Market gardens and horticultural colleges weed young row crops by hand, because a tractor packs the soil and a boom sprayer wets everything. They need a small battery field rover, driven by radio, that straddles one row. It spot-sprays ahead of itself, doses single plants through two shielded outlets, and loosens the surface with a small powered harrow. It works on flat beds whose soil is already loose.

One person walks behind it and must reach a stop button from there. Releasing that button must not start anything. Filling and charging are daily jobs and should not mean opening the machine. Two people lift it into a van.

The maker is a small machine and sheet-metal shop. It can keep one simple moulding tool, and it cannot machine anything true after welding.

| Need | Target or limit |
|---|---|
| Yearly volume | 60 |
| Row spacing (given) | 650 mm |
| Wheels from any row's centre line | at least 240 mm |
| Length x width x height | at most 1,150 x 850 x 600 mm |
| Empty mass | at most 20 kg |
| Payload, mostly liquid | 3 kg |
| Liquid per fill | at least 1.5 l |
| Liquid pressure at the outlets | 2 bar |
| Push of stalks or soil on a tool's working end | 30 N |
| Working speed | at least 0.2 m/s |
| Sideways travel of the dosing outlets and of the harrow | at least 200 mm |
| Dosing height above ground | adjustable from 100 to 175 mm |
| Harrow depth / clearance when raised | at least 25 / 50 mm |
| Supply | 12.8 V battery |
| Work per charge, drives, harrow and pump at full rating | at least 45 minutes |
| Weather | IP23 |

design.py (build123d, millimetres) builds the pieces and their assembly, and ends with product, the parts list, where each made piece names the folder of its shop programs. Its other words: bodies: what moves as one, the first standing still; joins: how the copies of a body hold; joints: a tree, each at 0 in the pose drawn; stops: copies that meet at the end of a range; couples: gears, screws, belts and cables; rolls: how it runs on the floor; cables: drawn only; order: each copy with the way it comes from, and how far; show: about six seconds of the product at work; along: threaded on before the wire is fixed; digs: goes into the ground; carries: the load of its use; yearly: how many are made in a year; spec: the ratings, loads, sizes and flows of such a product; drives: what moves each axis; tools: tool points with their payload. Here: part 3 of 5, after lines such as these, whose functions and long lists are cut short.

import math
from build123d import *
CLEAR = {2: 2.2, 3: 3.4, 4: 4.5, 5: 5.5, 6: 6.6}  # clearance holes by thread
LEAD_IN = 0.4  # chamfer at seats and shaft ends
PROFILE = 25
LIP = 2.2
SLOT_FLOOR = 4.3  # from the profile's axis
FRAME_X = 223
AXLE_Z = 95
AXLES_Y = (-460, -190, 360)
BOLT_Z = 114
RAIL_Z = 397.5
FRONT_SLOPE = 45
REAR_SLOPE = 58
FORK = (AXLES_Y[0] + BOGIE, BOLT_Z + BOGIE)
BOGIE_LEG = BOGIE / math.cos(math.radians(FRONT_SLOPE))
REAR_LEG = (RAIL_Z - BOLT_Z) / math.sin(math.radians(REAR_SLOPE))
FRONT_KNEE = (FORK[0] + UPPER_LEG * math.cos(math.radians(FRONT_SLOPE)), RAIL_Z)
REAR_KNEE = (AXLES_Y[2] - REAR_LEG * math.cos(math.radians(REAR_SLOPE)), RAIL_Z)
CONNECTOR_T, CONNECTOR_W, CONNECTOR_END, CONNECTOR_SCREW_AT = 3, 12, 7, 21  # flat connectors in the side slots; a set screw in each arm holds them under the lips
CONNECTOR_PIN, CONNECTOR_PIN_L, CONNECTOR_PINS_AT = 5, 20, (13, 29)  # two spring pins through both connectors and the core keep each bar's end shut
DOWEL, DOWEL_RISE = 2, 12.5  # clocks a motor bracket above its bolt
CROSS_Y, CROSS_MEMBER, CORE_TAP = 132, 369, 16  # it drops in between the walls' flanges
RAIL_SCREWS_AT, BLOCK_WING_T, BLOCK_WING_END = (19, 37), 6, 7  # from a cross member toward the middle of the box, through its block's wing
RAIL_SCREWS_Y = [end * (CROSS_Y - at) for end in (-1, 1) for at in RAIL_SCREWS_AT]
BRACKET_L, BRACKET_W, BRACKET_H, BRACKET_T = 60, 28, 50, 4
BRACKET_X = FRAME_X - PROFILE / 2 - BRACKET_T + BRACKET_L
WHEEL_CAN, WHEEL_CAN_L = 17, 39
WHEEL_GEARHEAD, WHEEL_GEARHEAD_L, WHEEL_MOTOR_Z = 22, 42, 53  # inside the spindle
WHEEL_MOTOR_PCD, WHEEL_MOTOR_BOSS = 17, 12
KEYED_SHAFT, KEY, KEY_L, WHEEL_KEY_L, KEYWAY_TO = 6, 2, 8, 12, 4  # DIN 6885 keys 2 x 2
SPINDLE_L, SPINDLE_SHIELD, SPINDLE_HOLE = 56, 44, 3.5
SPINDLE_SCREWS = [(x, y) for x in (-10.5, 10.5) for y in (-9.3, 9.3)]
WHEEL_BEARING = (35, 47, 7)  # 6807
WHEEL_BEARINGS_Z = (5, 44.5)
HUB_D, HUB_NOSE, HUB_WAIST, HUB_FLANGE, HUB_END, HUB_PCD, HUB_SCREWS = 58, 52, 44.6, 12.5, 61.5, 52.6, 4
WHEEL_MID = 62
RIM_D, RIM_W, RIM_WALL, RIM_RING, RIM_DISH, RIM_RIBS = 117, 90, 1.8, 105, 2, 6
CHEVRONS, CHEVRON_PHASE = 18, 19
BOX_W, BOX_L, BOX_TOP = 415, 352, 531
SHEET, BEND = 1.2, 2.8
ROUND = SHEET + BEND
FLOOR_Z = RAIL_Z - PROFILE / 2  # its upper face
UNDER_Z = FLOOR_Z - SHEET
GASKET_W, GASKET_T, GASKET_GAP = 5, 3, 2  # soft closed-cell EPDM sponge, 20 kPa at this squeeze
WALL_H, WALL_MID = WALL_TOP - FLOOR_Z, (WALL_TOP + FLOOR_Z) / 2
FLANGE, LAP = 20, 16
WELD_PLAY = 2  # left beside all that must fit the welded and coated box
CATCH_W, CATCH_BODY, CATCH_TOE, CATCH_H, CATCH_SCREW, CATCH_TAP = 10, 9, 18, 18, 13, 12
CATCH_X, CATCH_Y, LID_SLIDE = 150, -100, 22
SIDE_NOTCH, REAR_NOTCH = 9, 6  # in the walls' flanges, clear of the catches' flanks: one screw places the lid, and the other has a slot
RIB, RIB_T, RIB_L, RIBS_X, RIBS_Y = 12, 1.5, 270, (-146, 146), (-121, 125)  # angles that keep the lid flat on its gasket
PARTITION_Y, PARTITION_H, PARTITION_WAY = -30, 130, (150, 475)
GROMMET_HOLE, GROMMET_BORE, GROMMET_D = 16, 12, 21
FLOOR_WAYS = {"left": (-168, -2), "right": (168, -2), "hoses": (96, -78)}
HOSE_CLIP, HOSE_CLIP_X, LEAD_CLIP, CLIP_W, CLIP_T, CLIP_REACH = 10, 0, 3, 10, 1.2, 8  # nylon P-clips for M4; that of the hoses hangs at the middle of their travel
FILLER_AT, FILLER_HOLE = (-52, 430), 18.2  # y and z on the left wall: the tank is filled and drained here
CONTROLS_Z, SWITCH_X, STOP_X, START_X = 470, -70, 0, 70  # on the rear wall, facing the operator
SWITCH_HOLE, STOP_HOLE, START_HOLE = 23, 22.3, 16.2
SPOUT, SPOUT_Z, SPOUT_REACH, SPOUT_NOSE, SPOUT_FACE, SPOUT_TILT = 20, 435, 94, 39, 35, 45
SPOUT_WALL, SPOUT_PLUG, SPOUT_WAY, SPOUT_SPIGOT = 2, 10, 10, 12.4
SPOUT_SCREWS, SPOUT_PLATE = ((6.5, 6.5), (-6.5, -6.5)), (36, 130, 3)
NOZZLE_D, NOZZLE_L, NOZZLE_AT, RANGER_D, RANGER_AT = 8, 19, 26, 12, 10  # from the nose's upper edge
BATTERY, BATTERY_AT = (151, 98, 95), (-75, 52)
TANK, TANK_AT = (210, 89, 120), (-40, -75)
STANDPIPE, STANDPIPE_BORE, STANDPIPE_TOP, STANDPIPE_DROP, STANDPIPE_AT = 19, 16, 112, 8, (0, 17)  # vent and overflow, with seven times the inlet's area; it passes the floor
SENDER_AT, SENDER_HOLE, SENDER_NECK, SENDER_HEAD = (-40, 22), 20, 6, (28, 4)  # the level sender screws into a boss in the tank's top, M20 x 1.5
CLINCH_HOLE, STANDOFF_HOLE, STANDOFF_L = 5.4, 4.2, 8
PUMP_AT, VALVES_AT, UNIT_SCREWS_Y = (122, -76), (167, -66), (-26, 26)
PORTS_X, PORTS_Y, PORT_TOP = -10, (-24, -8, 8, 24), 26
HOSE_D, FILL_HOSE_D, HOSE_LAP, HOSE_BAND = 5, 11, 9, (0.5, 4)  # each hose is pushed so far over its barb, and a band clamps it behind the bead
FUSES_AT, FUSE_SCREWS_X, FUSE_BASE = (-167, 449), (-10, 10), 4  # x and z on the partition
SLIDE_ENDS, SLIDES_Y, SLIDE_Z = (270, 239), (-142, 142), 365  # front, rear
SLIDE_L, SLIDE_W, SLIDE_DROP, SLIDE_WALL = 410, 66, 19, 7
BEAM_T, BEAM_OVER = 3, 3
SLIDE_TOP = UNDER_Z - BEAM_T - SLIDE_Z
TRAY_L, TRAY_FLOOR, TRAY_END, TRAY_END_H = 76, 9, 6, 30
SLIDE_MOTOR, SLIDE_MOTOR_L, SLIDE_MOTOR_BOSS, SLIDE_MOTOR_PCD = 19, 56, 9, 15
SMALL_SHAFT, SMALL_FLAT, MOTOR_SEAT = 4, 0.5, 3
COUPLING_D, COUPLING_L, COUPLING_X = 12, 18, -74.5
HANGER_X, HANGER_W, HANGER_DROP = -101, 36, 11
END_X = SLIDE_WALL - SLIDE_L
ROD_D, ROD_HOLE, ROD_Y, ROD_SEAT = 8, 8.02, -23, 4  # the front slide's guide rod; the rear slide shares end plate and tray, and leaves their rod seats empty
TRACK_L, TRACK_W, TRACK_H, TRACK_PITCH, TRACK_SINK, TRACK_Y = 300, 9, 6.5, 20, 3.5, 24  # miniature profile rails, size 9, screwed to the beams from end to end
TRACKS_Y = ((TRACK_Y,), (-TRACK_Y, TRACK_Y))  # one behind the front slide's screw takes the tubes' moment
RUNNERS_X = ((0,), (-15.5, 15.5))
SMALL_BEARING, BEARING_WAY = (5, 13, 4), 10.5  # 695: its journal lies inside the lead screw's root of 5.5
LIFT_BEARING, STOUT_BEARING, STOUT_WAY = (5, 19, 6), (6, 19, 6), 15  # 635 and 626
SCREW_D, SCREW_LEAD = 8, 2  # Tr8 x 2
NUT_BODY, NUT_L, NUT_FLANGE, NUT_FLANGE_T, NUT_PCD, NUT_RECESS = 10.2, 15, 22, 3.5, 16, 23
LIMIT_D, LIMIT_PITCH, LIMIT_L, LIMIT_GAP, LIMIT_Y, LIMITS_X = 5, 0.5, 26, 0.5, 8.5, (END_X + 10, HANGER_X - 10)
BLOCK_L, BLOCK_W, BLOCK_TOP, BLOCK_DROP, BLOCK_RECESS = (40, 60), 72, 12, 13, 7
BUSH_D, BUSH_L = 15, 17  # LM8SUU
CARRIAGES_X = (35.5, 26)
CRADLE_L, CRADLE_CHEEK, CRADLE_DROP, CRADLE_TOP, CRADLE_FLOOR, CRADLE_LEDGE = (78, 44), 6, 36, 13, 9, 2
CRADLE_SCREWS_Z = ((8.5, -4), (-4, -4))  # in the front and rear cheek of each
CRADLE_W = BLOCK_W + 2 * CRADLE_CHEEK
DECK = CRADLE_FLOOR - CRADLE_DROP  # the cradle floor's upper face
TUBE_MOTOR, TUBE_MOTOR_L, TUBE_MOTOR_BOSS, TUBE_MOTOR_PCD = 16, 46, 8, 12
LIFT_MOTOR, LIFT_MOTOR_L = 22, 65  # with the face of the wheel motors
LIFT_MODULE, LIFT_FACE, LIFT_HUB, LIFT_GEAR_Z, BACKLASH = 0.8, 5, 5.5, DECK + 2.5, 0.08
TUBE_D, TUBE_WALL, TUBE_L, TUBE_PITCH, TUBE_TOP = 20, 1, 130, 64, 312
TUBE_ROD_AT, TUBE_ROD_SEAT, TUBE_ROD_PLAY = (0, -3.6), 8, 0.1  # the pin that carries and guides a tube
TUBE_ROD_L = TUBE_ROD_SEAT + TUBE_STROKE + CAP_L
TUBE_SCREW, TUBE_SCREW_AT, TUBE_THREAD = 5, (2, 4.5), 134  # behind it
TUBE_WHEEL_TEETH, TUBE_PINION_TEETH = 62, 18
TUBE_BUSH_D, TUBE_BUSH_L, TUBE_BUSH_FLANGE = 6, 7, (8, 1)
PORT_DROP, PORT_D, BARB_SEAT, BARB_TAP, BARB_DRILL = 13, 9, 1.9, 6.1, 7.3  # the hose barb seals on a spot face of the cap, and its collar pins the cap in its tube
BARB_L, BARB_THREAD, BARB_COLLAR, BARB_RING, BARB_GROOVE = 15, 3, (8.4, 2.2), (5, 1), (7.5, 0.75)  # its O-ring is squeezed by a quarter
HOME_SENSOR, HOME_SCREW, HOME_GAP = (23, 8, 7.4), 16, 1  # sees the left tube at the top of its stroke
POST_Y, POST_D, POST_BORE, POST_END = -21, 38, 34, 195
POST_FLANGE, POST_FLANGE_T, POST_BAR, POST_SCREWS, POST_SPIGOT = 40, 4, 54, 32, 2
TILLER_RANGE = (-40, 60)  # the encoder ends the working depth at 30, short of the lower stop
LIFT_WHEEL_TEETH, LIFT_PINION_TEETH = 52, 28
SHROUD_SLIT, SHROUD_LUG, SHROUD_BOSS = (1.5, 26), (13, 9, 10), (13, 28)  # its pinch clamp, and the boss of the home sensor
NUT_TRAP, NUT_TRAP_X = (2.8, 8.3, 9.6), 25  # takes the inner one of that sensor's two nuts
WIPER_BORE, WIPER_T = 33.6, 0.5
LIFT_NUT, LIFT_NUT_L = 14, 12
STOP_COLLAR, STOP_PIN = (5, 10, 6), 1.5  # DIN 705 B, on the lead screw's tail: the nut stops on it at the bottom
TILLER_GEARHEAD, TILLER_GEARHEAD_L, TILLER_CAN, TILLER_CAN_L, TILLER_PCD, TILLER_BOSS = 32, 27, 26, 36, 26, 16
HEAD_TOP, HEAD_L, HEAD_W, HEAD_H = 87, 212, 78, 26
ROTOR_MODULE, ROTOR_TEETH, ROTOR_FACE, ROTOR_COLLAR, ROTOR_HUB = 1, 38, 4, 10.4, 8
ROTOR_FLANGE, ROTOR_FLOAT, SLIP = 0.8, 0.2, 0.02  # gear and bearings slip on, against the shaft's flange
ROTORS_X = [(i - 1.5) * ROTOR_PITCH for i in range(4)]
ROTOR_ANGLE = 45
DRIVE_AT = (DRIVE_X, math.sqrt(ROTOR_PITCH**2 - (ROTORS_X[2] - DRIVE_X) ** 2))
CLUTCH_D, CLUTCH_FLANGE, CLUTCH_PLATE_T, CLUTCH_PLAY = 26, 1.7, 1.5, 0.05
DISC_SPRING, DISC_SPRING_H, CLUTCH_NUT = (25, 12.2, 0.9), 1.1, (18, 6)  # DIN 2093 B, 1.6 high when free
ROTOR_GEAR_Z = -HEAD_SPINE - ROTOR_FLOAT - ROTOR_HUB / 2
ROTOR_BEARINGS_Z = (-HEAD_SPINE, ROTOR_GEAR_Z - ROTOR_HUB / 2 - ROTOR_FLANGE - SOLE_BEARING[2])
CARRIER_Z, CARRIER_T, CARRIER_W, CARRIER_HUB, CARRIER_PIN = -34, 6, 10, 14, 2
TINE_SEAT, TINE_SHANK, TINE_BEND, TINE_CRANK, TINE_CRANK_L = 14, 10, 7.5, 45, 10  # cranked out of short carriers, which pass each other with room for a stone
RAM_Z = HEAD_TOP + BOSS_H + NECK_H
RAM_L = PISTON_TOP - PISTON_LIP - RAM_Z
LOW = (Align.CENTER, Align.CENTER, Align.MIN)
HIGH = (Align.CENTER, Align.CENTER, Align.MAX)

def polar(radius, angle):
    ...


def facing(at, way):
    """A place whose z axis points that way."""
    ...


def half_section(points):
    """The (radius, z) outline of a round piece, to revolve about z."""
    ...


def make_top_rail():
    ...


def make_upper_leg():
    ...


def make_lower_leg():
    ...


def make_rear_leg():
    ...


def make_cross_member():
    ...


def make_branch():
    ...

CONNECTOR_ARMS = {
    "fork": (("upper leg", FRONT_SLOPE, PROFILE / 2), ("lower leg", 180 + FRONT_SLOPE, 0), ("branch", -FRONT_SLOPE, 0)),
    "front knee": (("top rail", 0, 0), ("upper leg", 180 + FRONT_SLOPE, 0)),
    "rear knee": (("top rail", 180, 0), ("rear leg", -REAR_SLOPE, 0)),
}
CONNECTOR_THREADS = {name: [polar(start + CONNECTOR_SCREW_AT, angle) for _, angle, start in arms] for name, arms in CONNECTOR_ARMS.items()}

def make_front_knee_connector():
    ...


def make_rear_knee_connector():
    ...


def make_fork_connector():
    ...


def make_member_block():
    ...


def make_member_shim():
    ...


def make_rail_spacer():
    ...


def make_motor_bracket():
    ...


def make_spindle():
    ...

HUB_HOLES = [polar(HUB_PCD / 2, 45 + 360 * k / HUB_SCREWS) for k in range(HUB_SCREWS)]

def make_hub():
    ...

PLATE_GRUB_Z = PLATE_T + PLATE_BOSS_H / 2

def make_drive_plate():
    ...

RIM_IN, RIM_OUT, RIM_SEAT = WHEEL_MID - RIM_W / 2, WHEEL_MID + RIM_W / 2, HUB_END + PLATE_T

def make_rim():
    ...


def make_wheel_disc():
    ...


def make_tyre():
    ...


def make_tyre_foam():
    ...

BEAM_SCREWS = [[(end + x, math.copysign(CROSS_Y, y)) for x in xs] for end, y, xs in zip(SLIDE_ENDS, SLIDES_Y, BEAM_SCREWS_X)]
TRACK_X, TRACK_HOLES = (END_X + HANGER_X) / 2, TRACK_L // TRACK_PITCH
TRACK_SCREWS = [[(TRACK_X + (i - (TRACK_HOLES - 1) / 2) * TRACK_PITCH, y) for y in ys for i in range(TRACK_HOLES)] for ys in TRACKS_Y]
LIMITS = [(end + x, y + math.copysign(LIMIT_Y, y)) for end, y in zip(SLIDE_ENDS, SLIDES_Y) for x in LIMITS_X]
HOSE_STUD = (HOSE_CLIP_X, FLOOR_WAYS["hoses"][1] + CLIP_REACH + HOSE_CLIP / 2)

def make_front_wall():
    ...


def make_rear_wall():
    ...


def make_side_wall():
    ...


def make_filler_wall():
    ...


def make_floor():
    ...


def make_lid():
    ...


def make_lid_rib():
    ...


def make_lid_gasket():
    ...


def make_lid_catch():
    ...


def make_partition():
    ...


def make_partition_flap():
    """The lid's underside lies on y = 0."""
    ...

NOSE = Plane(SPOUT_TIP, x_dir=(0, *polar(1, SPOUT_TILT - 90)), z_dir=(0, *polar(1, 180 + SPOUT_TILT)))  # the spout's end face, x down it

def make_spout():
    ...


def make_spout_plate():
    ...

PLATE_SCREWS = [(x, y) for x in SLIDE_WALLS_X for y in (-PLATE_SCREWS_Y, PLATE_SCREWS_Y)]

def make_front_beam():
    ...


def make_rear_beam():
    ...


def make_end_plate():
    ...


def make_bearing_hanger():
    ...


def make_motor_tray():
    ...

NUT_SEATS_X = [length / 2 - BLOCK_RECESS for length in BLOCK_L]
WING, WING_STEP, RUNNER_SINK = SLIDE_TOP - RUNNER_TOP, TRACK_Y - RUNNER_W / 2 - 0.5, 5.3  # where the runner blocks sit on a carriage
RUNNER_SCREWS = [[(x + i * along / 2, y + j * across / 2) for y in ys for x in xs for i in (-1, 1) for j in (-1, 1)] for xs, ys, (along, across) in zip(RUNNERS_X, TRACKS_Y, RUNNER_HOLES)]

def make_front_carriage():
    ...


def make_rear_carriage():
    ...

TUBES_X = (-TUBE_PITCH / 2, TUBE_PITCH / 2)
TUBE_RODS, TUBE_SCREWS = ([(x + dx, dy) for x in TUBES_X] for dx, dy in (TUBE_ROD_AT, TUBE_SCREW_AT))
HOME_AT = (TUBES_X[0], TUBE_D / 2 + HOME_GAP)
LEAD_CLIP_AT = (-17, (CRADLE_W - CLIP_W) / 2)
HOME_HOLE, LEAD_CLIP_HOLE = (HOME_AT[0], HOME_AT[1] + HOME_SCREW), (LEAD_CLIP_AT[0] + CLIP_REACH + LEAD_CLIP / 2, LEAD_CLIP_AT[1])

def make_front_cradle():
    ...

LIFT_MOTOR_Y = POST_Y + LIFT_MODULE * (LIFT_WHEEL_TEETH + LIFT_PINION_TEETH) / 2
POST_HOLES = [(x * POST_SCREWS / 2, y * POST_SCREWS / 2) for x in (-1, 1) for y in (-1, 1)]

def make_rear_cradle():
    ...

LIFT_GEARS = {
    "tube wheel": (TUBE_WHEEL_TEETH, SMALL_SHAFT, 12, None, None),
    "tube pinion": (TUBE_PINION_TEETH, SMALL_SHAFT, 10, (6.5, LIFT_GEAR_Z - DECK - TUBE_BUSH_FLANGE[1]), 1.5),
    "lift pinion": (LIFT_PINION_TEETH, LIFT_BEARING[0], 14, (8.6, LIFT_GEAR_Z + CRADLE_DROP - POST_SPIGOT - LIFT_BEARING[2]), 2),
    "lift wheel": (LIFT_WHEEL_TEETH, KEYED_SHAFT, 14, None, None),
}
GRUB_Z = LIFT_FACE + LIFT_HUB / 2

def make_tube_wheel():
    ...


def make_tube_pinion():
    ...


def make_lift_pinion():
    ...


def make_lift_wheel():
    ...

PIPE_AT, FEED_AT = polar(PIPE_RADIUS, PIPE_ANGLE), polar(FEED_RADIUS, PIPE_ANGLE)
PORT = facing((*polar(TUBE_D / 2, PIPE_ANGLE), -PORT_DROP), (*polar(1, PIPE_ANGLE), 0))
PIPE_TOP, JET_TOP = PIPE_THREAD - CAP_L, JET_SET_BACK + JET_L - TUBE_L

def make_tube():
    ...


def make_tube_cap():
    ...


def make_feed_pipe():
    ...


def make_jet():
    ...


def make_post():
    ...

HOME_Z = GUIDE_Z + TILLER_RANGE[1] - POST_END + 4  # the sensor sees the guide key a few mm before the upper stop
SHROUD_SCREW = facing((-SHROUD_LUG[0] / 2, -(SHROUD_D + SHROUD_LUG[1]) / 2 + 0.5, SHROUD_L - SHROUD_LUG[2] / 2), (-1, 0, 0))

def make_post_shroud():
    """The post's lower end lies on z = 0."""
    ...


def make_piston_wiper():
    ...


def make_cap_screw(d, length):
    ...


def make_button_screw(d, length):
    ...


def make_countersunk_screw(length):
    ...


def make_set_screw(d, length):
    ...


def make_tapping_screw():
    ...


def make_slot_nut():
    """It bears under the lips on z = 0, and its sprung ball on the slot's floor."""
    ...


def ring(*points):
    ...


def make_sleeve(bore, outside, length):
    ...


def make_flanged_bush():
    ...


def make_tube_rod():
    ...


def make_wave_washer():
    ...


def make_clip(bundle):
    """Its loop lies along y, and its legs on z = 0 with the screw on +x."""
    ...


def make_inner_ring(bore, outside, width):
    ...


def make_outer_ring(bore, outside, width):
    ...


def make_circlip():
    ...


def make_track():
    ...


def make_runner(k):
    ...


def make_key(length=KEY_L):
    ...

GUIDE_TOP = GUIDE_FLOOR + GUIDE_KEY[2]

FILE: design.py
def make_stop_collar():
    sleeve = make_sleeve(*STOP_COLLAR)
    with BuildPart() as collar:
        add(sleeve)
        with Locations(facing((0, 0, STOP_COLLAR[2] / 2), (1, 0, 0))):
            Hole(STOP_PIN / 2)
    return collar.part


def make_disc_spring():
    """Its outer edge bears on z = 0."""
    outside, bore, thick = DISC_SPRING
    return ring((bore / 2, -DISC_SPRING_H), (outside / 2, -thick), (outside / 2, 0), (bore / 2, thick - DISC_SPRING_H))


def make_clinch_nut():
    return ring((2, -0.9), (CLINCH_HOLE / 2, -0.9), (CLINCH_HOLE / 2, 0), (3.95, 0), (3.95, 2), (2, 2))


def make_stud():
    return ring((0, 0), (2, 0), (2, 9.5), (1.5, 10), (0, 10))


def make_grommet():
    bore, hole, lip = GROMMET_BORE / 2, GROMMET_HOLE / 2, GROMMET_D / 2
    return ring((bore, 2), (lip - 0.8, 2), (lip, 1), (lip, 0), (hole, 0), (hole, -SHEET), (lip, -SHEET), (lip, -SHEET - 1), (lip - 0.8, -SHEET - 2), (bore, -SHEET - 2))


def make_gland():
    with BuildPart() as gland:
        revolve(half_section([(6.5, -8), (10, -8), (10, 0), (12, 0), (12, 1), (10, 1), (10, 7), (11.5, 7), (11.5, 18), (10.6, 22), (8, 25), (6.5, 25)]), Axis.Z)
        for z, height in ((1, 5), (7, 9)):
            with BuildSketch(Plane.XY.offset(z)):
                RegularPolygon(24 / 2, 6, major_radius=False)
                Circle(6.5, mode=Mode.SUBTRACT)
            extrude(amount=height)
    return gland.part


FUSE_TABS, FUSE_TAB_Z, FUSE_TAB_TOP = {"feed": -12, "charge": 0, "main": 12}, 11, 45


def make_fuse_block():
    with BuildPart() as block:
        with Locations((0, 14, 0)):
            Box(36, 46, FUSE_BASE, align=LOW)
        with Locations((0, 23, 0)):
            Box(36, 28, 2 * FUSE_TAB_Z, align=LOW)  # two blade fuses under a lid
        with Locations(*((x, FUSE_TAB_TOP - 4, FUSE_TAB_Z) for x in FUSE_TABS.values())):
            Box(6.3, 8, 0.8)
        with Locations(*((x, 0) for x in FUSE_SCREWS_X)):
            Hole(CLEAR[4] / 2)
    return block.part


# Gear motors: gearhead and can (diameter, length), pilot, tapped holes, their thread, and the shaft. The face lies on z = 0.
MOTORS = {
    "wheel": ((WHEEL_GEARHEAD, WHEEL_GEARHEAD_L), (WHEEL_CAN, WHEEL_CAN_L), WHEEL_MOTOR_BOSS, [polar(WHEEL_MOTOR_PCD / 2, 90 * k) for k in range(4)], 3, KEYED_SHAFT),
    "slide": ((SLIDE_MOTOR, 20), (SLIDE_MOTOR - 0.4, SLIDE_MOTOR_L - 20), SLIDE_MOTOR_BOSS, [(x * SLIDE_MOTOR_PCD / 2, 0) for x in (-1, 1)], 2, SMALL_SHAFT),
    "tube": ((TUBE_MOTOR, 18), (TUBE_MOTOR - 0.4, TUBE_MOTOR_L - 18), TUBE_MOTOR_BOSS, [(x * TUBE_MOTOR_PCD / 2, 0) for x in (-1, 1)], 2, SMALL_SHAFT),
    "lift": ((LIFT_MOTOR, 26), (LIFT_MOTOR - 0.4, LIFT_MOTOR_L - 26), WHEEL_MOTOR_BOSS, [(x * WHEEL_MOTOR_PCD / 2, 0) for x in (-1, 1)], 3, KEYED_SHAFT),
    "tiller": ((TILLER_GEARHEAD, TILLER_GEARHEAD_L), (TILLER_CAN, TILLER_CAN_L), TILLER_BOSS, [polar(TILLER_PCD / 2, 45 + 90 * k) for k in range(4)], 3, KEYED_SHAFT),
}
MOTOR_TAP = 4


def make_gear_motor(kind):
    (head, head_l), (can, can_l), pilot, holes, thread, shaft = MOTORS[kind]
    tail, way = -head_l - can_l, shaft / 2 + 0.1
    with BuildPart() as motor:
        revolve(half_section([(0, tail), (can / 2 - 0.6, tail), (can / 2, tail + 0.6), (can / 2, -head_l), (head / 2, -head_l), (head / 2, -0.3), (head / 2 - 0.3, 0), (pilot / 2, 0), (pilot / 2, 1.5), (way, 1.5), (way, -MOTOR_TAP), (0, -MOTOR_TAP)]), Axis.Z)
        with Locations(*holes):
            Hole(thread / 2, MOTOR_TAP)
    return motor.part


def make_motor_shaft(kind, length, key=None, shoulder=None):
    """With its key (middle, length) on +x, or else with a flat there."""
    r, feather = MOTORS[kind][5] / 2, key and make_key(key[1])
    with BuildPart() as shaft:
        revolve(half_section([(0, -MOTOR_TAP), (r, -MOTOR_TAP), (r, length - LEAD_IN), (r - LEAD_IN, length), (0, length)]), Axis.Z)
        if shoulder:
            with Locations((0, 0, shoulder)):
                Cylinder(r + 1, shoulder - 2, align=HIGH)
        if key:
            with Locations((0, 0, key[0])):
                add(feather)
        else:
            with Locations((r - SMALL_FLAT, 0, length)):
                Box(r, 2 * r, 8, align=(Align.MIN, Align.CENTER, Align.MAX), mode=Mode.SUBTRACT)
    return shaft.part

def make_lead_screw(d, length, journal, stub, tail=0, pin=None, tail_pin=None):
    """The thread runs down from z = 0 to its tail; the journal above it ends in a flat, or has the hole for its pinion's pin."""
    r, j = d / 2, journal / 2
    foot = [(0, -length - tail), (j, -length - tail), (j, -length), (r, -length)] if tail else [(0, -length), (r - 0.5, -length), (r, 0.5 - length)]
    with BuildPart() as lead:
        revolve(half_section([*foot, (r, 0), (j, 0), (j, stub - LEAD_IN), (j - LEAD_IN, stub), (0, stub)]), Axis.Z)
        if tail_pin:
            with Locations(facing((0, 0, -length - tail / 2), (1, 0, 0))):
                Hole(tail_pin / 2)
        if pin:
            with Locations(facing((0, 0, stub - LIFT_HUB / 2), (1, 0, 0))):
                Hole(pin / 2)
        else:
            with Locations((j - SMALL_FLAT, 0, stub)):
                Box(j, journal, 6, align=(Align.MIN, Align.CENTER, Align.MAX), mode=Mode.SUBTRACT)
    return lead.part


def make_flanged_nut():
    with BuildPart() as nut:
        Cylinder(NUT_FLANGE / 2, NUT_FLANGE_T, align=LOW)
        Cylinder(NUT_BODY / 2, NUT_L - NUT_FLANGE_T, align=HIGH)
        Hole(SCREW_D / 2)
        with PolarLocations(NUT_PCD / 2, 4):
            Hole(3.5 / 2)
    return nut.part


COUPLING_SCREWS = ((SMALL_BEARING[0], COUPLING_L / 4), (SMALL_SHAFT, 3 * COUPLING_L / 4))  # bore, z


def make_coupling():
    with BuildPart() as coupling:
        Cylinder(COUPLING_D / 2, COUPLING_L, align=LOW)
        Cylinder(SMALL_BEARING[0] / 2, COUPLING_L / 2, align=LOW, mode=Mode.SUBTRACT)
        Hole(SMALL_SHAFT / 2)
        with Locations(*((0, (-1) ** k * 3, COUPLING_L / 2 + 1.2 * (k - 1)) for k in range(3))):
            Box(COUPLING_D, COUPLING_D, 0.4, mode=Mode.SUBTRACT)  # the cuts that let it flex
        with Locations(*(facing((0, 0, z), (1, 0, 0)) for _, z in COUPLING_SCREWS)):
            Cylinder(3 / 2, COUPLING_D, align=LOW, mode=Mode.SUBTRACT)
    return coupling.part


def barb_outline(root, top):
    """A hose tail for 3 mm bore, ending inside at its waterway."""
    return [(1.6, root), (1.6, top - 4), (2, top - 4), (1.4, top), (1, top)]


def make_hose_barb():
    (collar, high), (groove, deep) = BARB_COLLAR, BARB_GROOVE
    foot = [(1, -BARB_THREAD), (2.2, -BARB_THREAD), (2.5, 0.3 - BARB_THREAD), (2.5, deep), (groove / 2, deep), (groove / 2, 0), (collar / 2, 0), (collar / 2, high)]
    with BuildPart() as barb:
        revolve(half_section([*foot, *barb_outline(high, BARB_L)]), Axis.Z)
        with BuildSketch(Plane.XY.offset(high)):
            RegularPolygon(7 / 2, 6, major_radius=False)
            Circle(1, mode=Mode.SUBTRACT)
        extrude(amount=3)
    return barb.part


def make_o_ring(bore, cord):
    with BuildPart() as seal:
        Torus((bore + cord) / 2, cord / 2)
    return seal.part


def make_hose_clamp(hose):
    """The hose's end lies on z = 0."""
    wall, width = HOSE_BAND
    return ring((hose / 2, wall), (hose / 2 + wall, wall), (hose / 2 + wall, wall + width), (hose / 2, wall + width))


def make_nozzle():
    return ring((0.5, 0), (NOZZLE_D / 2, 0), (NOZZLE_D / 2, SPOUT_PLUG), *barb_outline(SPOUT_PLUG, NOZZLE_L), (1, 2), (0.5, 1.5))


def make_range_sensor():
    return ring((0, 0.6), (4, 0.6), (4, 0), (RANGER_D / 2, 0), (RANGER_D / 2, 16), (0, 16))


def make_battery():
    with BuildPart() as battery:
        Box(*BATTERY, align=LOW)
        fillet(battery.edges(), ROUND)
        with Locations(*((15 - BATTERY[0] / 2, y, BATTERY[2]) for y in (-25, 25))):
            Box(6.3, 0.8, 8, align=LOW)  # F2 tabs
    return battery.part


TANK_OUTLET = (TANK[0] / 2 + 12, 24, 14)
TANK_INLET = (-TANK[0] / 2 - 14, FILLER_AT[0] - TANK_AT[1], FILLER_AT[1] - FLOOR_Z)


def make_tank():
    tail, wide = ring((1, -4), *barb_outline(-4, 12)), ring((3, -4), (4.1, -4), (4.1, 9), (4.6, 9), (3.8, 14), (3, 14))
    with BuildPart() as tank:
        Box(*TANK, align=LOW)
        fillet(tank.edges(), 8)
        with Locations((0, 0, 1.5)):
            Box(TANK[0] - 8, TANK[1] - 8, TANK[2] - 3, align=LOW, mode=Mode.SUBTRACT)
        with Locations((TANK[0] / 4, 14 - TANK[1] / 2, TANK[2])):
            Cylinder(14, 14, align=LOW)  # cap, for cleaning the strainer
        with Locations(facing((TANK[0] / 2, *TANK_OUTLET[1:]), (1, 0, 0))):
            Hole(1, 6)
            add(tail)
        with Locations(facing((-TANK[0] / 2, *TANK_INLET[1:]), (-1, 0, 0))):
            Hole(3, 6)
            add(wide)
        with Locations((*STANDPIPE_AT, -STANDPIPE_DROP)):
            Cylinder(STANDPIPE / 2, STANDPIPE_DROP + STANDPIPE_TOP, align=LOW)
            Cylinder(STANDPIPE_BORE / 2, STANDPIPE_DROP + STANDPIPE_TOP, align=LOW, mode=Mode.SUBTRACT)
        with Locations((*SENDER_AT, TANK[2])):
            Cylinder(SENDER_HEAD[0] / 2, SENDER_NECK, align=HIGH)
            Hole(SENDER_HOLE / 2, SENDER_NECK)
    return tank.part


def make_level_sender():
    """Its head lies on z = 0, and its float rides on the stem."""
    (head, high), neck, low = SENDER_HEAD, SENDER_HOLE / 2, 6 - TANK[2]
    stem = [(0, low), (4, low), (4, low + 2), (neck - 1, low + 2), (neck - 1, low + 16), (4, low + 16), (4, -SENDER_NECK)]
    return ring(*stem, (neck, -SENDER_NECK), (neck, 0), (head / 2, 0), (head / 2, high), (0, high))


FILLER_TAIL = 28


def make_filler():
    tail = [(3, -FILLER_TAIL), (3.8, -FILLER_TAIL), (4.6, 5 - FILLER_TAIL), (4.1, 5 - FILLER_TAIL), (4.1, -12)]
    return ring(*tail, (9, -12), (9, 0), (12, 0), (12, 3), (10, 3), (10, 8), (11.5, 8), (11.5, 17), (10.5, 18), (0, 18), (0, 4), (3, 4))


PUMP_INLET, PUMP_OUTLET = (-28, TANK_AT[1] + TANK_OUTLET[1] - PUMP_AT[1], TANK_OUTLET[2]), (0, 24, 48)
UNIT_TAP = 6


def make_pump():
    tail = ring((1, -1), *barb_outline(-1, 10))
    with BuildPart() as pump:
        Box(30, 72, UNIT_TAP + 1, align=LOW)
        with Locations((0, 24, 0)):
            Box(36, 24, 38, align=LOW)  # diaphragm head
        with Locations(facing((0, 12, 21), (0, -1, 0))):
            Cylinder(14.5, 46, align=LOW)
        with Locations(facing((PUMP_INLET[0] + 10, *PUMP_INLET[1:]), (-1, 0, 0)), Pos(*PUMP_OUTLET[:2], PUMP_OUTLET[2] - 10)):
            add(tail)
        with Locations(*((0, y) for y in UNIT_SCREWS_Y)):
            Hole(4 / 2, UNIT_TAP)
    return pump.part


def make_valve_block():
    tail = ring((1, -1), *barb_outline(-1, 10))
    with BuildPart() as block:
        Box(36, 62, PORT_TOP - 10, align=LOW)
        with Locations(*((8, y, PORT_TOP - 10) for y in (-19, 0, 19))):
            Box(18, 16, 26, align=LOW)  # coils
        with Locations(*((PORTS_X, y, PORT_TOP - 10) for y in PORTS_Y)):
            add(tail)
        with Locations(*((0, y) for y in UNIT_SCREWS_Y)):
            Hole(4 / 2, UNIT_TAP)
    return block.part


def make_stop_button():
    with BuildPart() as button:
        revolve(half_section([(0, -13), (11, -13), (11, 0), (14.75, 0), (14.75, 11), (9, 11), (9, 20), (20, 20), (20, 30), (17, 36), (10, 39), (0, 39)]), Axis.Z)
    return button.part


def make_stop_contacts():
    with BuildPart() as contacts:
        with Locations((0, 0, -13)):
            Box(29.5, 29.5, 6, align=HIGH)
            with GridLocations(10, 0, 2, 1):
                Box(9.7, 38, 34, align=HIGH)
    return contacts.part


START_DEPTH = 33


def make_start_button():
    with BuildPart() as button:
        revolve(half_section([(0, -26), (7, -26), (7, -15), (8, -15), (8, 0), (9, 0), (9, 1.2), (8.2, 2), (6, 2), (6, 2.3), (0, 2.3)]), Axis.Z)
        with Locations((-4, 0, -26), (0, 0, -26), (4, 0, -26)):
            Box(0.5, 2.8, START_DEPTH - 26, align=HIGH)
    return button.part


def make_main_switch():
    with BuildPart() as switch:
        revolve(half_section([(0, -17), (SWITCH_HOLE / 2, -17), (SWITCH_HOLE / 2, -SHEET - 4), (SWITCH_HOLE / 2 + 0.4, -SHEET), (SWITCH_HOLE / 2, -SHEET), (SWITCH_HOLE / 2, 0), (13, 0), (13, 2.2), (9.6, 2.2), (8, 5), (0, 4)]), Axis.Z)
        with Locations((0, -3.5, -17), (0, 3.5, -17)):
            Box(6.3, 0.8, 8, align=HIGH)
    return switch.part


def make_charge_socket():
    return ring((0, -14), (6, -14), (6, 0), (6.9, 0), (6.9, 2), (3.15, 2), (3.15, -8), (1.2, -8), (1.2, 0), (0, 0))


def make_aerial():
    return ring((0, -9), (3.175, -9), (3.175, 0), (4.5, 0), (4.5, 10), (3.5, 36), (0, 37))


def make_limit_sensor():
    return ring((0, 0), (LIMIT_D / 2, 0), (LIMIT_D / 2, LIMIT_L - 3), (1.8, LIMIT_L), (0, LIMIT_L))


def make_home_sensor():
    """It looks along -x from x = 0."""
    with BuildPart() as sensor:
        Box(*HOME_SENSOR, align=(Align.MIN, Align.CENTER, Align.MIN))
        with Locations((HOME_SCREW, 0)):
            Hole(3.2 / 2)
    return sensor.part


def make_pin(d, length):
    c = 0.06 * d
    return ring((0, 0), (d / 2 - c, 0), (d / 2, 2 * c), (d / 2, length - 2 * c), (d / 2 - c, length), (0, length))


def make_spring_pin(d, length):
    with BuildPart() as pin:
        with BuildSketch():
            Circle(d / 2)
            Circle(0.3 * d, mode=Mode.SUBTRACT)
            Rectangle(d, 0.2, align=(Align.MIN, Align.CENTER), mode=Mode.SUBTRACT)
        extrude(amount=length / 2, both=True)
    return pin.part


def make_nut(bore, flats, height):
    with BuildPart() as nut:
        with BuildSketch():
            RegularPolygon(flats / 2, 6, major_radius=False)
            Circle(bore / 2, mode=Mode.SUBTRACT)
        extrude(amount=height)
    return nut.part


# Places. Left comes before right, and front before rear.

SIDES = (-1, 1)
UP, DOWN, REARWARD, FORWARD, RIGHT, LEFT = (0, 0, 1), (0, 0, -1), (0, 1, 0), (0, -1, 0), (1, 0, 0), (-1, 0, 0)
FLIP = Rot(180, 0, 0)


def frame_at(at, x_dir, z_dir):
    return Location(Plane(at, x_dir=x_dir, z_dir=z_dir))


def each(places, *offsets):
    """Every offset at every place."""
    return [place * offset for place in places for offset in offsets]


def slot_nut(along, face):
    return frame_at(Vector(along, 0, 0) + Vector(face) * (PROFILE / 2 - LIP), RIGHT, face)


# Where each bar of a side frame starts, and its slope
BARS = {
    "top rail": (FRONT_KNEE, 0),
    "upper leg": (FORK, FRONT_SLOPE),
    "lower leg": ((AXLES_Y[0], BOLT_Z), FRONT_SLOPE),
    "branch": (FORK, -FRONT_SLOPE),
    "rear leg": (REAR_KNEE, -REAR_SLOPE),
}
LEG_BOLTS = {"lower leg": 0, "branch": BOGIE_LEG, "rear leg": REAR_LEG}
CORNERS = {"fork": FORK, "front knee": FRONT_KNEE, "rear knee": REAR_KNEE}
SIDE_FRAMES = [Location(Plane.YZ.offset(side * FRAME_X)) for side in SIDES]
BAR_PLACES = {name: each(SIDE_FRAMES, Pos(*at) * Rot(0, 0, slope)) for name, (at, slope) in BARS.items()}
CONNECTOR_PLACES = {name: each(SIDE_FRAMES, Pos(*at, LIP - PROFILE / 2), Pos(*at, PROFILE / 2 - LIP - CONNECTOR_T)) for name, at in CORNERS.items()}
SET_SCREWS = [Pos(*at) * Pos(*hole) for name, at in CORNERS.items() for hole in CONNECTOR_THREADS[name]]
CONNECTOR_SCREWS = each(SIDE_FRAMES, *(at * facing((0, 0, way * (SLOT_FLOOR + 8)), (0, 0, way)) for way in SIDES for at in SET_SCREWS))
PINNED = [(name, bar, Pos(*at) * Rot(0, 0, angle) * Pos(start + along, 0)) for name, at in CORNERS.items() for bar, angle, start in CONNECTOR_ARMS[name] for along in CONNECTOR_PINS_AT]
CONNECTOR_PINS = each(SIDE_FRAMES, *(place for _, _, place in PINNED))  # each with its slot in the line of the pull
RAIL_NUTS = [rail * slot_nut(y - FRONT_KNEE[0], (0, 0, -side)) for side, rail in zip(SIDES, BAR_PLACES["top rail"]) for y in RAIL_SCREWS_Y]
LEG_NUTS = [BAR_PLACES[name][i] * slot_nut(along, (0, 0, -side)) for i, side in enumerate(SIDES) for name, along in LEG_BOLTS.items()]

WALL_X = BOX_W / 2 - SHEET  # inner face
MEMBERS = [Pos(0, end * CROSS_Y, RAIL_Z) for end in SIDES]
MEMBER_BLOCKS = [frame_at((side * WALL_X, end * CROSS_Y, RAIL_Z), (-side, 0, 0), (0, 0, side * end)) for end in SIDES for side in SIDES]
SHIMS = each(MEMBERS, *(frame_at((side * CROSS_MEMBER / 2, 0, 0), (0, side, 0), (side, 0, 0)) for side in SIDES))
FRAME_SCREWS = [facing((side * BOX_W / 2, end * CROSS_Y, RAIL_Z), (side, 0, 0)) for side in SIDES for end in SIDES]
BEAM_NUTS = [Pos(0, y, RAIL_Z) * slot_nut(x, DOWN) for x, y in sum(BEAM_SCREWS, [])]
RAIL_SCREWS = [facing((side * (WALL_X - BLOCK_WING_T), y, RAIL_Z), (-side, 0, 0)) for side in SIDES for y in RAIL_SCREWS_Y]
SPACERS = [frame_at((side * BOX_W / 2, end * CROSS_Y, RAIL_Z), (0, -end, 0), (side, 0, 0)) for side in SIDES for end in SIDES]

SIDE_WALLS = [frame_at((side * BOX_W / 2, 0, WALL_MID), (0, -side, 0), (-side, 0, 0)) for side in SIDES]
FRONT_WALL = frame_at((0, -BOX_L / 2, WALL_MID), LEFT, REARWARD)
REAR_WALL = frame_at((0, BOX_L / 2, WALL_MID), RIGHT, FORWARD)
PARTITION = frame_at((0, PARTITION_Y, FLOOR_Z), LEFT, REARWARD)
LID_Z = BOX_TOP - SHEET
CATCHES = [frame_at((side * x, y, LID_Z), REARWARD, RIGHT) for x, y in ((BOX_W / 2 - FLANGE + SIDE_NOTCH - WELD_PLAY - CATCH_W / 2, CATCH_Y), (CATCH_X, BOX_L / 2 - SHEET)) for side in SIDES]
LID_RIBS = [frame_at((x, sum(RIBS_Y) / 2, LID_Z), (side, 0, 0), (0, side, 0)) for side, x in zip(SIDES, RIBS_X)]
LID_RIBS += [frame_at((0, y, LID_Z), (0, end, 0), (-end, 0, 0)) for end, y in zip(SIDES, RIBS_Y)]
FUSES = frame_at((FUSES_AT[0], PARTITION_Y + SHEET, FUSES_AT[1]), LEFT, REARWARD)
SPOUT_ROOT = Pos(0, -BOX_L / 2, SPOUT_Z)
NOZZLE, RANGER = (SPOUT_ROOT * Location(NOSE) * Pos(at, 0, 0) * FLIP for at in (NOZZLE_AT, RANGER_AT))
GROMMETS = [Pos(*at, FLOOR_Z) for at in FLOOR_WAYS.values()] + [facing((PARTITION_WAY[0], PARTITION_Y, PARTITION_WAY[1]), FORWARD)]
MAIN_SWITCH, STOP_BUTTON, START_BUTTON = (frame_at((x, BOX_L / 2, CONTROLS_Z), UP, REARWARD) for x in (SWITCH_X, STOP_X, START_X))
FILLER = frame_at((-BOX_W / 2, *FILLER_AT), REARWARD, LEFT)
BEHIND_WALL = Pos(0, 0, -SHEET) * FLIP
LIMIT_Z = SLIDE_Z + BLOCK_TOP + LIMIT_GAP

WHEEL_NAMES = [f"{side} {axle} wheel" for side in ("left", "right") for axle in ("front", "middle", "rear")]
WHEELS = [frame_at((side * BRACKET_X, y, AXLE_Z), (0, side, 0), (side, 0, 0)) for side in SIDES for y in AXLES_Y]
TYRES = [frame_at((side * (BRACKET_X + WHEEL_MID), y, AXLE_Z), REARWARD, RIGHT) * Rot(0, 0, CHEVRON_PHASE) for side in SIDES for y in AXLES_Y]
WHEEL_RINGS = each(WHEELS, *(Pos(0, 0, z) for z in WHEEL_BEARINGS_Z))
WHEEL_MOTORS = each(WHEELS, Pos(0, 0, WHEEL_MOTOR_Z))

SLIDES = [Pos(end, y, SLIDE_Z) for end, y in zip(SLIDE_ENDS, SLIDES_Y)]
SLIDE_MOTORS = each(SLIDES, frame_at((SLIDE_WALL - TRAY_L, 0, 0), REARWARD, LEFT))
SLIDE_RINGS = each(SLIDES, facing((END_X, 0, 0), LEFT), facing((HANGER_X, 0, 0), RIGHT))
COUPLINGS = each(SLIDES, frame_at((COUPLING_X - COUPLING_L, 0, 0), DOWN, RIGHT))
ROD_L = 2 * ROD_SEAT - TRAY_L - END_X - 0.5
CARRIAGES = [Pos(x, y, SLIDE_Z) for x, y in zip(CARRIAGES_X, SLIDES_Y)]
SLIDE_NUTS = [at * frame_at((x, 0, 0), REARWARD, RIGHT) for at, x in zip(CARRIAGES, NUT_SEATS_X)]
SLIDE_RANGES = [[end + END_X + length / 2 - x, end + HANGER_X - length / 2 - x] for end, x, length in zip(SLIDE_ENDS, CARRIAGES_X, BLOCK_L)]
ON_TRACKS = [[Pos(0, y, SLIDE_TOP) * FLIP for y in ys] for ys in TRACKS_Y]
TRACKS = [each([slide * Pos(TRACK_X, 0)], *ons) for slide, ons in zip(SLIDES, ON_TRACKS)]
RUNNERS = [[at * on * Pos(x, 0) for on in ons for x in xs] for at, ons, xs in zip(CARRIAGES, ON_TRACKS, RUNNERS_X)]

# Each lift gear stands with a gap toward its mate's tooth
TUBE_MOTOR_AXIS = CARRIAGES[0] * Pos(*TUBE_SCREW_AT)
TUBE_AXES = [CARRIAGES[0] * Pos(x, y) * Rot(0, 0, 180 / TUBE_PINION_TEETH + 180 * (x < 0)) for x, y in TUBE_SCREWS]
LIFT_MOTOR_AXIS = CARRIAGES[1] * Pos(0, LIFT_MOTOR_Y) * Rot(0, 0, 180 / LIFT_WHEEL_TEETH)
POST_AXIS = CARRIAGES[1] * Pos(0, POST_Y)
LIFT_MOTORS = [carriage * Pos(*at, DECK - MOTOR_SEAT) for carriage, at in zip(CARRIAGES, (TUBE_SCREW_AT, (0, LIFT_MOTOR_Y)))]
GEAR_SEAT = Pos(0, 0, LIFT_GEAR_Z)
GEAR_TOP = LIFT_GEAR_Z + LIFT_FACE + LIFT_HUB
GRUBS = [axis * GEAR_SEAT * facing((bore / 2 - SMALL_FLAT + 4, 0, GRUB_Z), RIGHT) for axis, bore in ((TUBE_MOTOR_AXIS, SMALL_SHAFT), (LIFT_MOTOR_AXIS, KEYED_SHAFT))]
PINION_PINS = each([*TUBE_AXES, POST_AXIS], GEAR_SEAT * facing((0, 0, GRUB_Z), RIGHT))
(_, _, TUBE_HUB, _, TUBE_PIN), (_, _, POST_HUB, _, POST_PIN) = LIFT_GEARS["tube pinion"], LIFT_GEARS["lift pinion"]
TUBES = [Pos(CARRIAGES_X[0] + x, SLIDES_Y[0], TUBE_TOP) for x in TUBES_X]
TUBE_SHOULDER = DECK - TUBE_BUSH_L - 0.1
ROD_ENDS = [CARRIAGES[0] * Pos(x, y, TUBE_ROD_SEAT - CRADLE_DROP - TUBE_ROD_L) for x, y in TUBE_RODS]
BARBS = each(TUBES, PORT * Pos(0, 0, -BARB_SEAT))
ON_TANK, PUMP, VALVES = (Pos(*at, FLOOR_Z) for at in (TANK_AT, PUMP_AT, VALVES_AT))
SENDER = ON_TANK * Pos(*SENDER_AT, TANK[2])
BARB_TIPS = [*each(BARBS, Pos(0, 0, BARB_L)), NOZZLE * Pos(0, 0, NOZZLE_L), *(VALVES * Pos(PORTS_X, y, PORT_TOP) for y in PORTS_Y), PUMP * Pos(PUMP_OUTLET), PUMP * facing(PUMP_INLET, LEFT), ON_TANK * facing(TANK_OUTLET, RIGHT)]
HOSE_ENDS, FILL_HOSE_ENDS = (each(tips, Pos(0, 0, -HOSE_LAP)) for tips in (BARB_TIPS, [FILLER * Pos(0, 0, -FILLER_TAIL) * FLIP, ON_TANK * facing(TANK_INLET, LEFT)]))
HOME = CARRIAGES[0] * frame_at((*HOME_AT, -CRADLE_DROP), REARWARD, DOWN)
CLIPS = (frame_at((HOSE_CLIP_X, FLOOR_WAYS["hoses"][1], UNDER_Z), REARWARD, DOWN), CARRIAGES[0] * frame_at((*LEAD_CLIP_AT, -CRADLE_DROP), RIGHT, DOWN))

POST = Pos(CARRIAGES_X[1], SLIDES_Y[1] + POST_Y)
SHROUD = POST * Pos(0, 0, POST_END)
LIFT_SENSOR = SHROUD * facing((GUIDE_TOP + LIMIT_GAP, 0, HOME_Z), RIGHT)
LIFT_SHOULDER = POST_SPIGOT - CRADLE_DROP
LIFT_RING = POST_AXIS * Pos(0, 0, LIFT_SHOULDER)
LIFT_NUT_Z = RAM_Z + RAM_L - LIFT_NUT_L
LIFT_THREAD = SLIDE_Z + LIFT_SHOULDER - LIFT_NUT_Z - TILLER_RANGE[0]
COLLAR = LIFT_RING * Pos(0, 0, -LIFT_THREAD - STOP_COLLAR[2])
HEAD = POST * Pos(-DRIVE_AT[0], -DRIVE_AT[1], HEAD_TOP)
ROTORS = [HEAD * Pos(x, 0) * Rot(0, 0, ROTOR_ANGLE) for x in ROTORS_X]
ROTOR_RINGS, SOLE_RINGS = (each(ROTORS, Pos(0, 0, z)) for z in ROTOR_BEARINGS_Z)
DRIVE_MESH = math.degrees(math.atan2(DRIVE_AT[1], DRIVE_AT[0] - ROTORS_X[2]))
DRIVE_AXIS = HEAD * Pos(*DRIVE_AT) * Rot(0, 0, 2 * DRIVE_MESH + 180 - ROTOR_ANGLE + 180 / ROTOR_TEETH)
TILLER_MOTOR = HEAD * Pos(*DRIVE_AT, -MOTOR_SEAT) * FLIP
CLUTCH_AT = DRIVE_AXIS * Pos(0, 0, ROTOR_GEAR_Z + ROTOR_FACE / 2)
CLUTCH_STACK = CLUTCH_AT * Pos(0, 0, -ROTOR_FACE - CLUTCH_PLATE_T)
TILLER_SHOULDER = -MOTOR_SEAT - ROTOR_GEAR_Z - ROTOR_FACE / 2 - CLUTCH_FLANGE
TINES = each(ROTORS, *(Rot(0, 0, turn) * Pos(TINE_SEAT, 0, CARRIER_Z + CARRIER_T) for turn in (180, 0)))  # both lean one way, and so cut two circles

if __name__ == "__main__":
    slot_nut_m5 = make_slot_nut()
    assembly = Compound(children=[
        Pos(0, 0, UNDER_Z) * make_floor(),  # Floor-1
        SIDE_WALLS[1] * make_side_wall(),  # Side wall-1
        SIDE_WALLS[0] * make_filler_wall(),  # Filler wall-1
        FRONT_WALL * make_front_wall(),  # Front wall-1
        REAR_WALL * make_rear_wall(),  # Rear wall-1
        PARTITION * make_partition(),  # Partition-1
        PARTITION * Pos(0, LID_Z - FLOOR_Z, SHEET) * make_partition_flap(),  # Partition flap-1
        Pos(0, 0, LID_Z) * make_lid(),  # Lid-1
        Pos(0, 0, LID_Z - GASKET_T) * make_lid_gasket(),  # Lid gasket-1
        *(LID_RIBS * make_lid_rib()),  # Lid rib
        *(CATCHES * make_lid_catch()),  # Lid catch
        *(each(CATCHES[2:], facing((SHEET, -CATCH_SCREW, 0), RIGHT)) * make_button_screw(4, 12)),  # Lid screw
        SPOUT_ROOT * make_spout(),  # Spout-1
        FRONT_WALL * Pos(0, 0, SHEET) * make_spout_plate(),  # Spout plate-1
        *([SPOUT_ROOT * facing((x, SHEET + SPOUT_PLATE[2], z), REARWARD) for x, z in SPOUT_SCREWS] * make_tapping_screw()),  # Spout screw
        NOZZLE * make_nozzle(),  # Nozzle-1
        RANGER * make_range_sensor(),  # Range sensor-1
        *(MEMBERS * make_cross_member()),  # Cross member
        *(MEMBER_BLOCKS * make_member_block()),  # Member block
        *(SHIMS * make_member_shim()),  # Member shim
        *(FRAME_SCREWS * make_button_screw(6, 35)),  # Frame screw
        *(RAIL_SCREWS * make_button_screw(5, 16)),  # Rail screw
        *(SPACERS * make_rail_spacer()),  # Rail spacer
        *(RAIL_NUTS * slot_nut_m5),  # Rail nut
        *(BAR_PLACES["top rail"] * make_top_rail()),  # Top rail
        *(BAR_PLACES["upper leg"] * make_upper_leg()),  # Upper leg
        *(BAR_PLACES["lower leg"] * make_lower_leg()),  # Lower leg
        *(BAR_PLACES["branch"] * make_branch()),  # Branch
        *(BAR_PLACES["rear leg"] * make_rear_leg()),  # Rear leg
        *(CONNECTOR_PLACES["fork"] * make_fork_connector()),  # Fork connector
        *(CONNECTOR_PLACES["front knee"] * make_front_knee_connector()),  # Front knee connector
        *(CONNECTOR_PLACES["rear knee"] * make_rear_knee_connector()),  # Rear knee connector
        *(CONNECTOR_SCREWS * make_set_screw(5, 8)),  # Connector screw
        *(CONNECTOR_PINS * make_spring_pin(CONNECTOR_PIN, CONNECTOR_PIN_L)),  # Connector pin
        *(LEG_NUTS * slot_nut_m5),  # Leg nut
        *(WHEELS * make_motor_bracket()),  # Motor bracket
        *(each(WHEELS, Pos(0, BOLT_Z - AXLE_Z, -BRACKET_L) * FLIP) * make_button_screw(5, 10)),  # Bracket screw
        *(each(WHEELS, Pos(0, BOLT_Z - AXLE_Z + DOWEL_RISE, 3 - BRACKET_L)) * make_spring_pin(DOWEL, 6)),  # Bracket dowel
        *(WHEELS * make_spindle()),  # Spindle
        *(each(WHEELS, *(Pos(x, y, SPINDLE_L) for x, y in SPINDLE_SCREWS)) * make_cap_screw(3, 60)),  # Spindle screw
        *(WHEEL_MOTORS * make_gear_motor("wheel")),  # Wheel motor
        *(WHEEL_MOTORS * make_motor_shaft("wheel", 21, (13.5, WHEEL_KEY_L))),  # Wheel motor shaft
        *(each(WHEELS, *(Pos(x, y, SPINDLE_L) for x, y in MOTORS["wheel"][3])) * make_cap_screw(3, 6)),  # Wheel motor screw
        *(WHEEL_RINGS * make_inner_ring(*WHEEL_BEARING)),  # Wheel bearing inner
        *(WHEEL_RINGS * make_outer_ring(*WHEEL_BEARING)),  # Wheel bearing outer
        *(each(WHEELS, Pos(0, 0, WHEEL_BEARINGS_Z[1] + WHEEL_BEARING[2])) * make_circlip()),  # Circlip
        *(WHEELS * make_hub()),  # Hub
        *(each(WHEELS, Pos(0, 0, HUB_END)) * make_drive_plate()),  # Drive plate

        *(each(WHEELS, facing((-KEYED_SHAFT / 2 - 4, 0, HUB_END + PLATE_GRUB_Z), LEFT)) * make_set_screw(3, 4)),  # Drive plate screw
        *(WHEELS * make_rim()),  # Rim
        *(each(WHEELS, *(Pos(x, y, RIM_SEAT + RIM_WALL) for x, y in HUB_HOLES)) * make_cap_screw(3, 12)),  # Wheel screw
        *(each(WHEELS, Pos(0, 0, RIM_OUT)) * make_wheel_disc()),  # Wheel disc
        *(TYRES * make_tyre()),  # Tyre
        *(TYRES * make_tyre_foam()),  # Tyre foam
        SLIDES[0] * Pos(0, 0, SLIDE_TOP) * make_front_beam(),  # Front beam-1
        SLIDES[1] * Pos(0, 0, SLIDE_TOP) * make_rear_beam(),  # Rear beam-1
        *([facing((x, y, UNDER_Z - BEAM_T), DOWN) for x, y in sum(BEAM_SCREWS, [])] * make_button_screw(5, 10)),  # Beam screw
        *(BEAM_NUTS * slot_nut_m5),  # Beam nut
        *(SLIDES * make_motor_tray()),  # Motor tray
        *(each(SLIDES, Pos(HANGER_X, 0, 0)) * make_bearing_hanger()),  # Bearing hanger
        *(each(SLIDES, Pos(END_X, 0, 0)) * make_end_plate()),  # End plate
        *(each(SLIDES, *(Pos(x, y, SLIDE_TOP + BEAM_T) for x, y in PLATE_SCREWS)) * make_countersunk_screw(10)),  # Plate screw
        SLIDES[0] * facing((END_X - ROD_SEAT, ROD_Y, 0), RIGHT) * make_pin(ROD_D, ROD_L),  # Guide rod-1
        *(TRACKS[0] * make_track()),  # Front track
        *(TRACKS[1] * make_track()),  # Track
        *([slide * facing((x, y, SLIDE_TOP - TRACK_H + TRACK_SINK), DOWN) for slide, screws in zip(SLIDES, TRACK_SCREWS) for x, y in screws] * make_cap_screw(3, 6)),  # Track screw
        *(RUNNERS[0] * make_runner(0)),  # Front runner
        *(RUNNERS[1] * make_runner(1)),  # Runner
        *([at * facing((x, y, RUNNER_SINK - BLOCK_DROP), DOWN) for at, screws in zip(CARRIAGES, RUNNER_SCREWS) for x, y in screws] * make_cap_screw(3, 16)),  # Runner screw
        *(SLIDE_MOTORS * make_gear_motor("slide")),  # Slide motor
        *(each(SLIDES, frame_at((SLIDE_WALL - TRAY_L, 0, 0), DOWN, LEFT)) * make_motor_shaft("slide", 13)),  # Slide motor shaft
        *(each(SLIDE_MOTORS, *(Pos(x, y, MOTOR_SEAT) for x, y in MOTORS["slide"][3])) * make_cap_screw(2, 6)),  # Slide motor screw
        *(COUPLINGS * make_coupling()),  # Coupling
        *(each(COUPLINGS, *(facing((bore / 2 - SMALL_FLAT + 4, 0, z), RIGHT) for bore, z in COUPLING_SCREWS)) * make_set_screw(3, 4)),  # Coupling screw
        *(each(SLIDES, frame_at((HANGER_X, 0, 0), DOWN, RIGHT)) * make_lead_screw(SCREW_D, HANGER_X - END_X, SMALL_BEARING[0], 17, SMALL_BEARING[2] + 1)),  # Slide screw
        *(SLIDE_RINGS * make_inner_ring(*SMALL_BEARING)),  # Slide bearing inner
        *(SLIDE_RINGS * make_outer_ring(*SMALL_BEARING)),  # Slide bearing outer
        *(each(SLIDE_RINGS[::2], Pos(0, 0, SMALL_BEARING[2])) * make_wave_washer()),  # Wave washer
        *(SLIDE_NUTS * make_flanged_nut()),  # Slide nut
        *(each(SLIDE_NUTS, *(Pos(way * NUT_PCD / 2, 0, NUT_FLANGE_T) for way in SIDES)) * make_cap_screw(3, 10)),  # Nut screw
        CARRIAGES[0] * make_front_carriage(),  # Front carriage-1
        CARRIAGES[1] * make_rear_carriage(),  # Rear carriage-1
        *(each(CARRIAGES[:1], *(facing((way * BLOCK_L[0] / 2, ROD_Y, 0), (-way, 0, 0)) for way in SIDES)) * make_sleeve(ROD_D, BUSH_D, BUSH_L)),  # Carriage bush
        *([at * facing((0, way * CRADLE_W / 2, z), (0, way, 0)) for at, heights in zip(CARRIAGES, CRADLE_SCREWS_Z) for way, z in zip(SIDES, heights)] * make_button_screw(4, 12)),  # Cradle screw
        *([*(Pos(x, y, LIMIT_Z) for x, y in LIMITS), LIFT_SENSOR] * make_limit_sensor()),  # Limit sensor
        *([*(Pos(x, y, FLOOR_Z) for x, y in LIMITS), *(SHROUD * frame_at((x, 0, HOME_Z), UP, way) for x, way in ((SHROUD_BOSS[1], RIGHT), (NUT_TRAP_X, LEFT)))] * make_nut(LIMIT_D, 8, 2.5)),  # Sensor nut
        CARRIAGES[0] * make_front_cradle(),  # Front cradle-1
        CARRIAGES[1] * make_rear_cradle(),  # Rear cradle-1
        LIFT_MOTORS[0] * make_gear_motor("tube"),  # Tube motor-1
        TUBE_MOTOR_AXIS * Pos(0, 0, DECK - MOTOR_SEAT) * make_motor_shaft("tube", 15),  # Tube motor shaft-1
        *(each(LIFT_MOTORS[:1], *(Pos(x, y, MOTOR_SEAT) for x, y in MOTORS["tube"][3])) * make_cap_screw(2, 6)),  # Tube motor screw
        LIFT_MOTORS[1] * make_gear_motor("lift"),  # Lift motor-1
        LIFT_MOTOR_AXIS * Pos(0, 0, DECK - MOTOR_SEAT) * make_motor_shaft("lift", 15),  # Lift motor shaft-1
        *(each(LIFT_MOTORS[1:], *(Pos(x, y, MOTOR_SEAT) for x, y in MOTORS["lift"][3])) * make_button_screw(3, 6)),  # Lift motor screw
        TUBE_MOTOR_AXIS * GEAR_SEAT * make_tube_wheel(),  # Tube wheel-1
        *(each(TUBE_AXES, GEAR_SEAT) * make_tube_pinion()),  # Tube pinion
        LIFT_MOTOR_AXIS * GEAR_SEAT * make_lift_wheel(),  # Lift wheel-1
        POST_AXIS * GEAR_SEAT * make_lift_pinion(),  # Lift pinion-1
        *(GRUBS * make_set_screw(3, 4)),  # Gear screw
        *(PINION_PINS[:2] * make_spring_pin(TUBE_PIN, TUBE_HUB)),  # Tube pinion pin
        PINION_PINS[2] * make_spring_pin(POST_PIN, POST_HUB),  # Lift pinion pin-1
        *(each(TUBE_AXES, Pos(0, 0, DECK)) * make_flanged_bush()),  # Tube bush
        *(each(TUBE_AXES, Pos(0, 0, TUBE_SHOULDER)) * make_lead_screw(TUBE_SCREW, TUBE_THREAD, SMALL_SHAFT, GEAR_TOP - TUBE_SHOULDER, pin=TUBE_PIN)),  # Tube screw
        *(ROD_ENDS * make_tube_rod()),  # Tube rod
        *(each(ROD_ENDS, FLIP) * make_button_screw(5, 8)),  # Rod screw
        *(TUBES * make_tube()),  # Tube
        *(TUBES * make_tube_cap()),  # Tube cap
        *(each(TUBES, Pos(*PIPE_AT, PIPE_TOP)) * make_feed_pipe()),  # Feed pipe
        *(each(TUBES, Pos(*PIPE_AT, JET_TOP)) * make_jet()),  # Jet
        *(BARBS * make_hose_barb()),  # Hose barb
        *(each(BARBS, Pos(0, 0, BARB_GROOVE[1] / 2)) * make_o_ring(*BARB_RING)),  # Barb seal
        HOME * make_home_sensor(),  # Home sensor-1
        HOME * Pos(HOME_SCREW, 0, HOME_SENSOR[2]) * make_cap_screw(3, 12),  # Home sensor screw-1
        CLIPS[1] * make_clip(LEAD_CLIP),  # Lead clip-1
        CARRIAGES[0] * facing((*LEAD_CLIP_HOLE, -CRADLE_DROP - 2 * CLIP_T), DOWN) * make_button_screw(4, 8),  # Lead clip screw-1
        CLIPS[0] * make_clip(HOSE_CLIP),  # Hose clip-1
        facing((*HOSE_STUD, FLOOR_Z), DOWN) * make_stud(),  # Hose clip stud-1
        facing((*HOSE_STUD, UNDER_Z - 2 * CLIP_T), DOWN) * make_nut(4, 7, 3.2),  # Hose clip nut-1
        POST_AXIS * Pos(0, 0, -CRADLE_DROP) * make_post(),  # Post-1
        *([POST_AXIS * facing((x, y, -CRADLE_DROP - POST_FLANGE_T), DOWN) for x, y in POST_HOLES] * make_cap_screw(3, 12)),  # Post screw
        SHROUD * make_post_shroud(),  # Post shroud-1
        SHROUD * SHROUD_SCREW * make_tapping_screw(),  # Shroud screw-1
        SHROUD * Pos(0, 0, -WIPER_T) * make_piston_wiper(),  # Piston wiper-1
        LIFT_RING * make_inner_ring(*LIFT_BEARING),  # Lift bearing inner-1
        LIFT_RING * make_outer_ring(*LIFT_BEARING),  # Lift bearing outer-1
        LIFT_RING * make_lead_screw(SCREW_D, LIFT_THREAD, LIFT_BEARING[0] - SLIP / 2, GEAR_TOP - LIFT_SHOULDER, STOP_COLLAR[2], POST_PIN, STOP_PIN),  # Lift screw-1
        COLLAR * make_stop_collar(),  # Stop collar-1
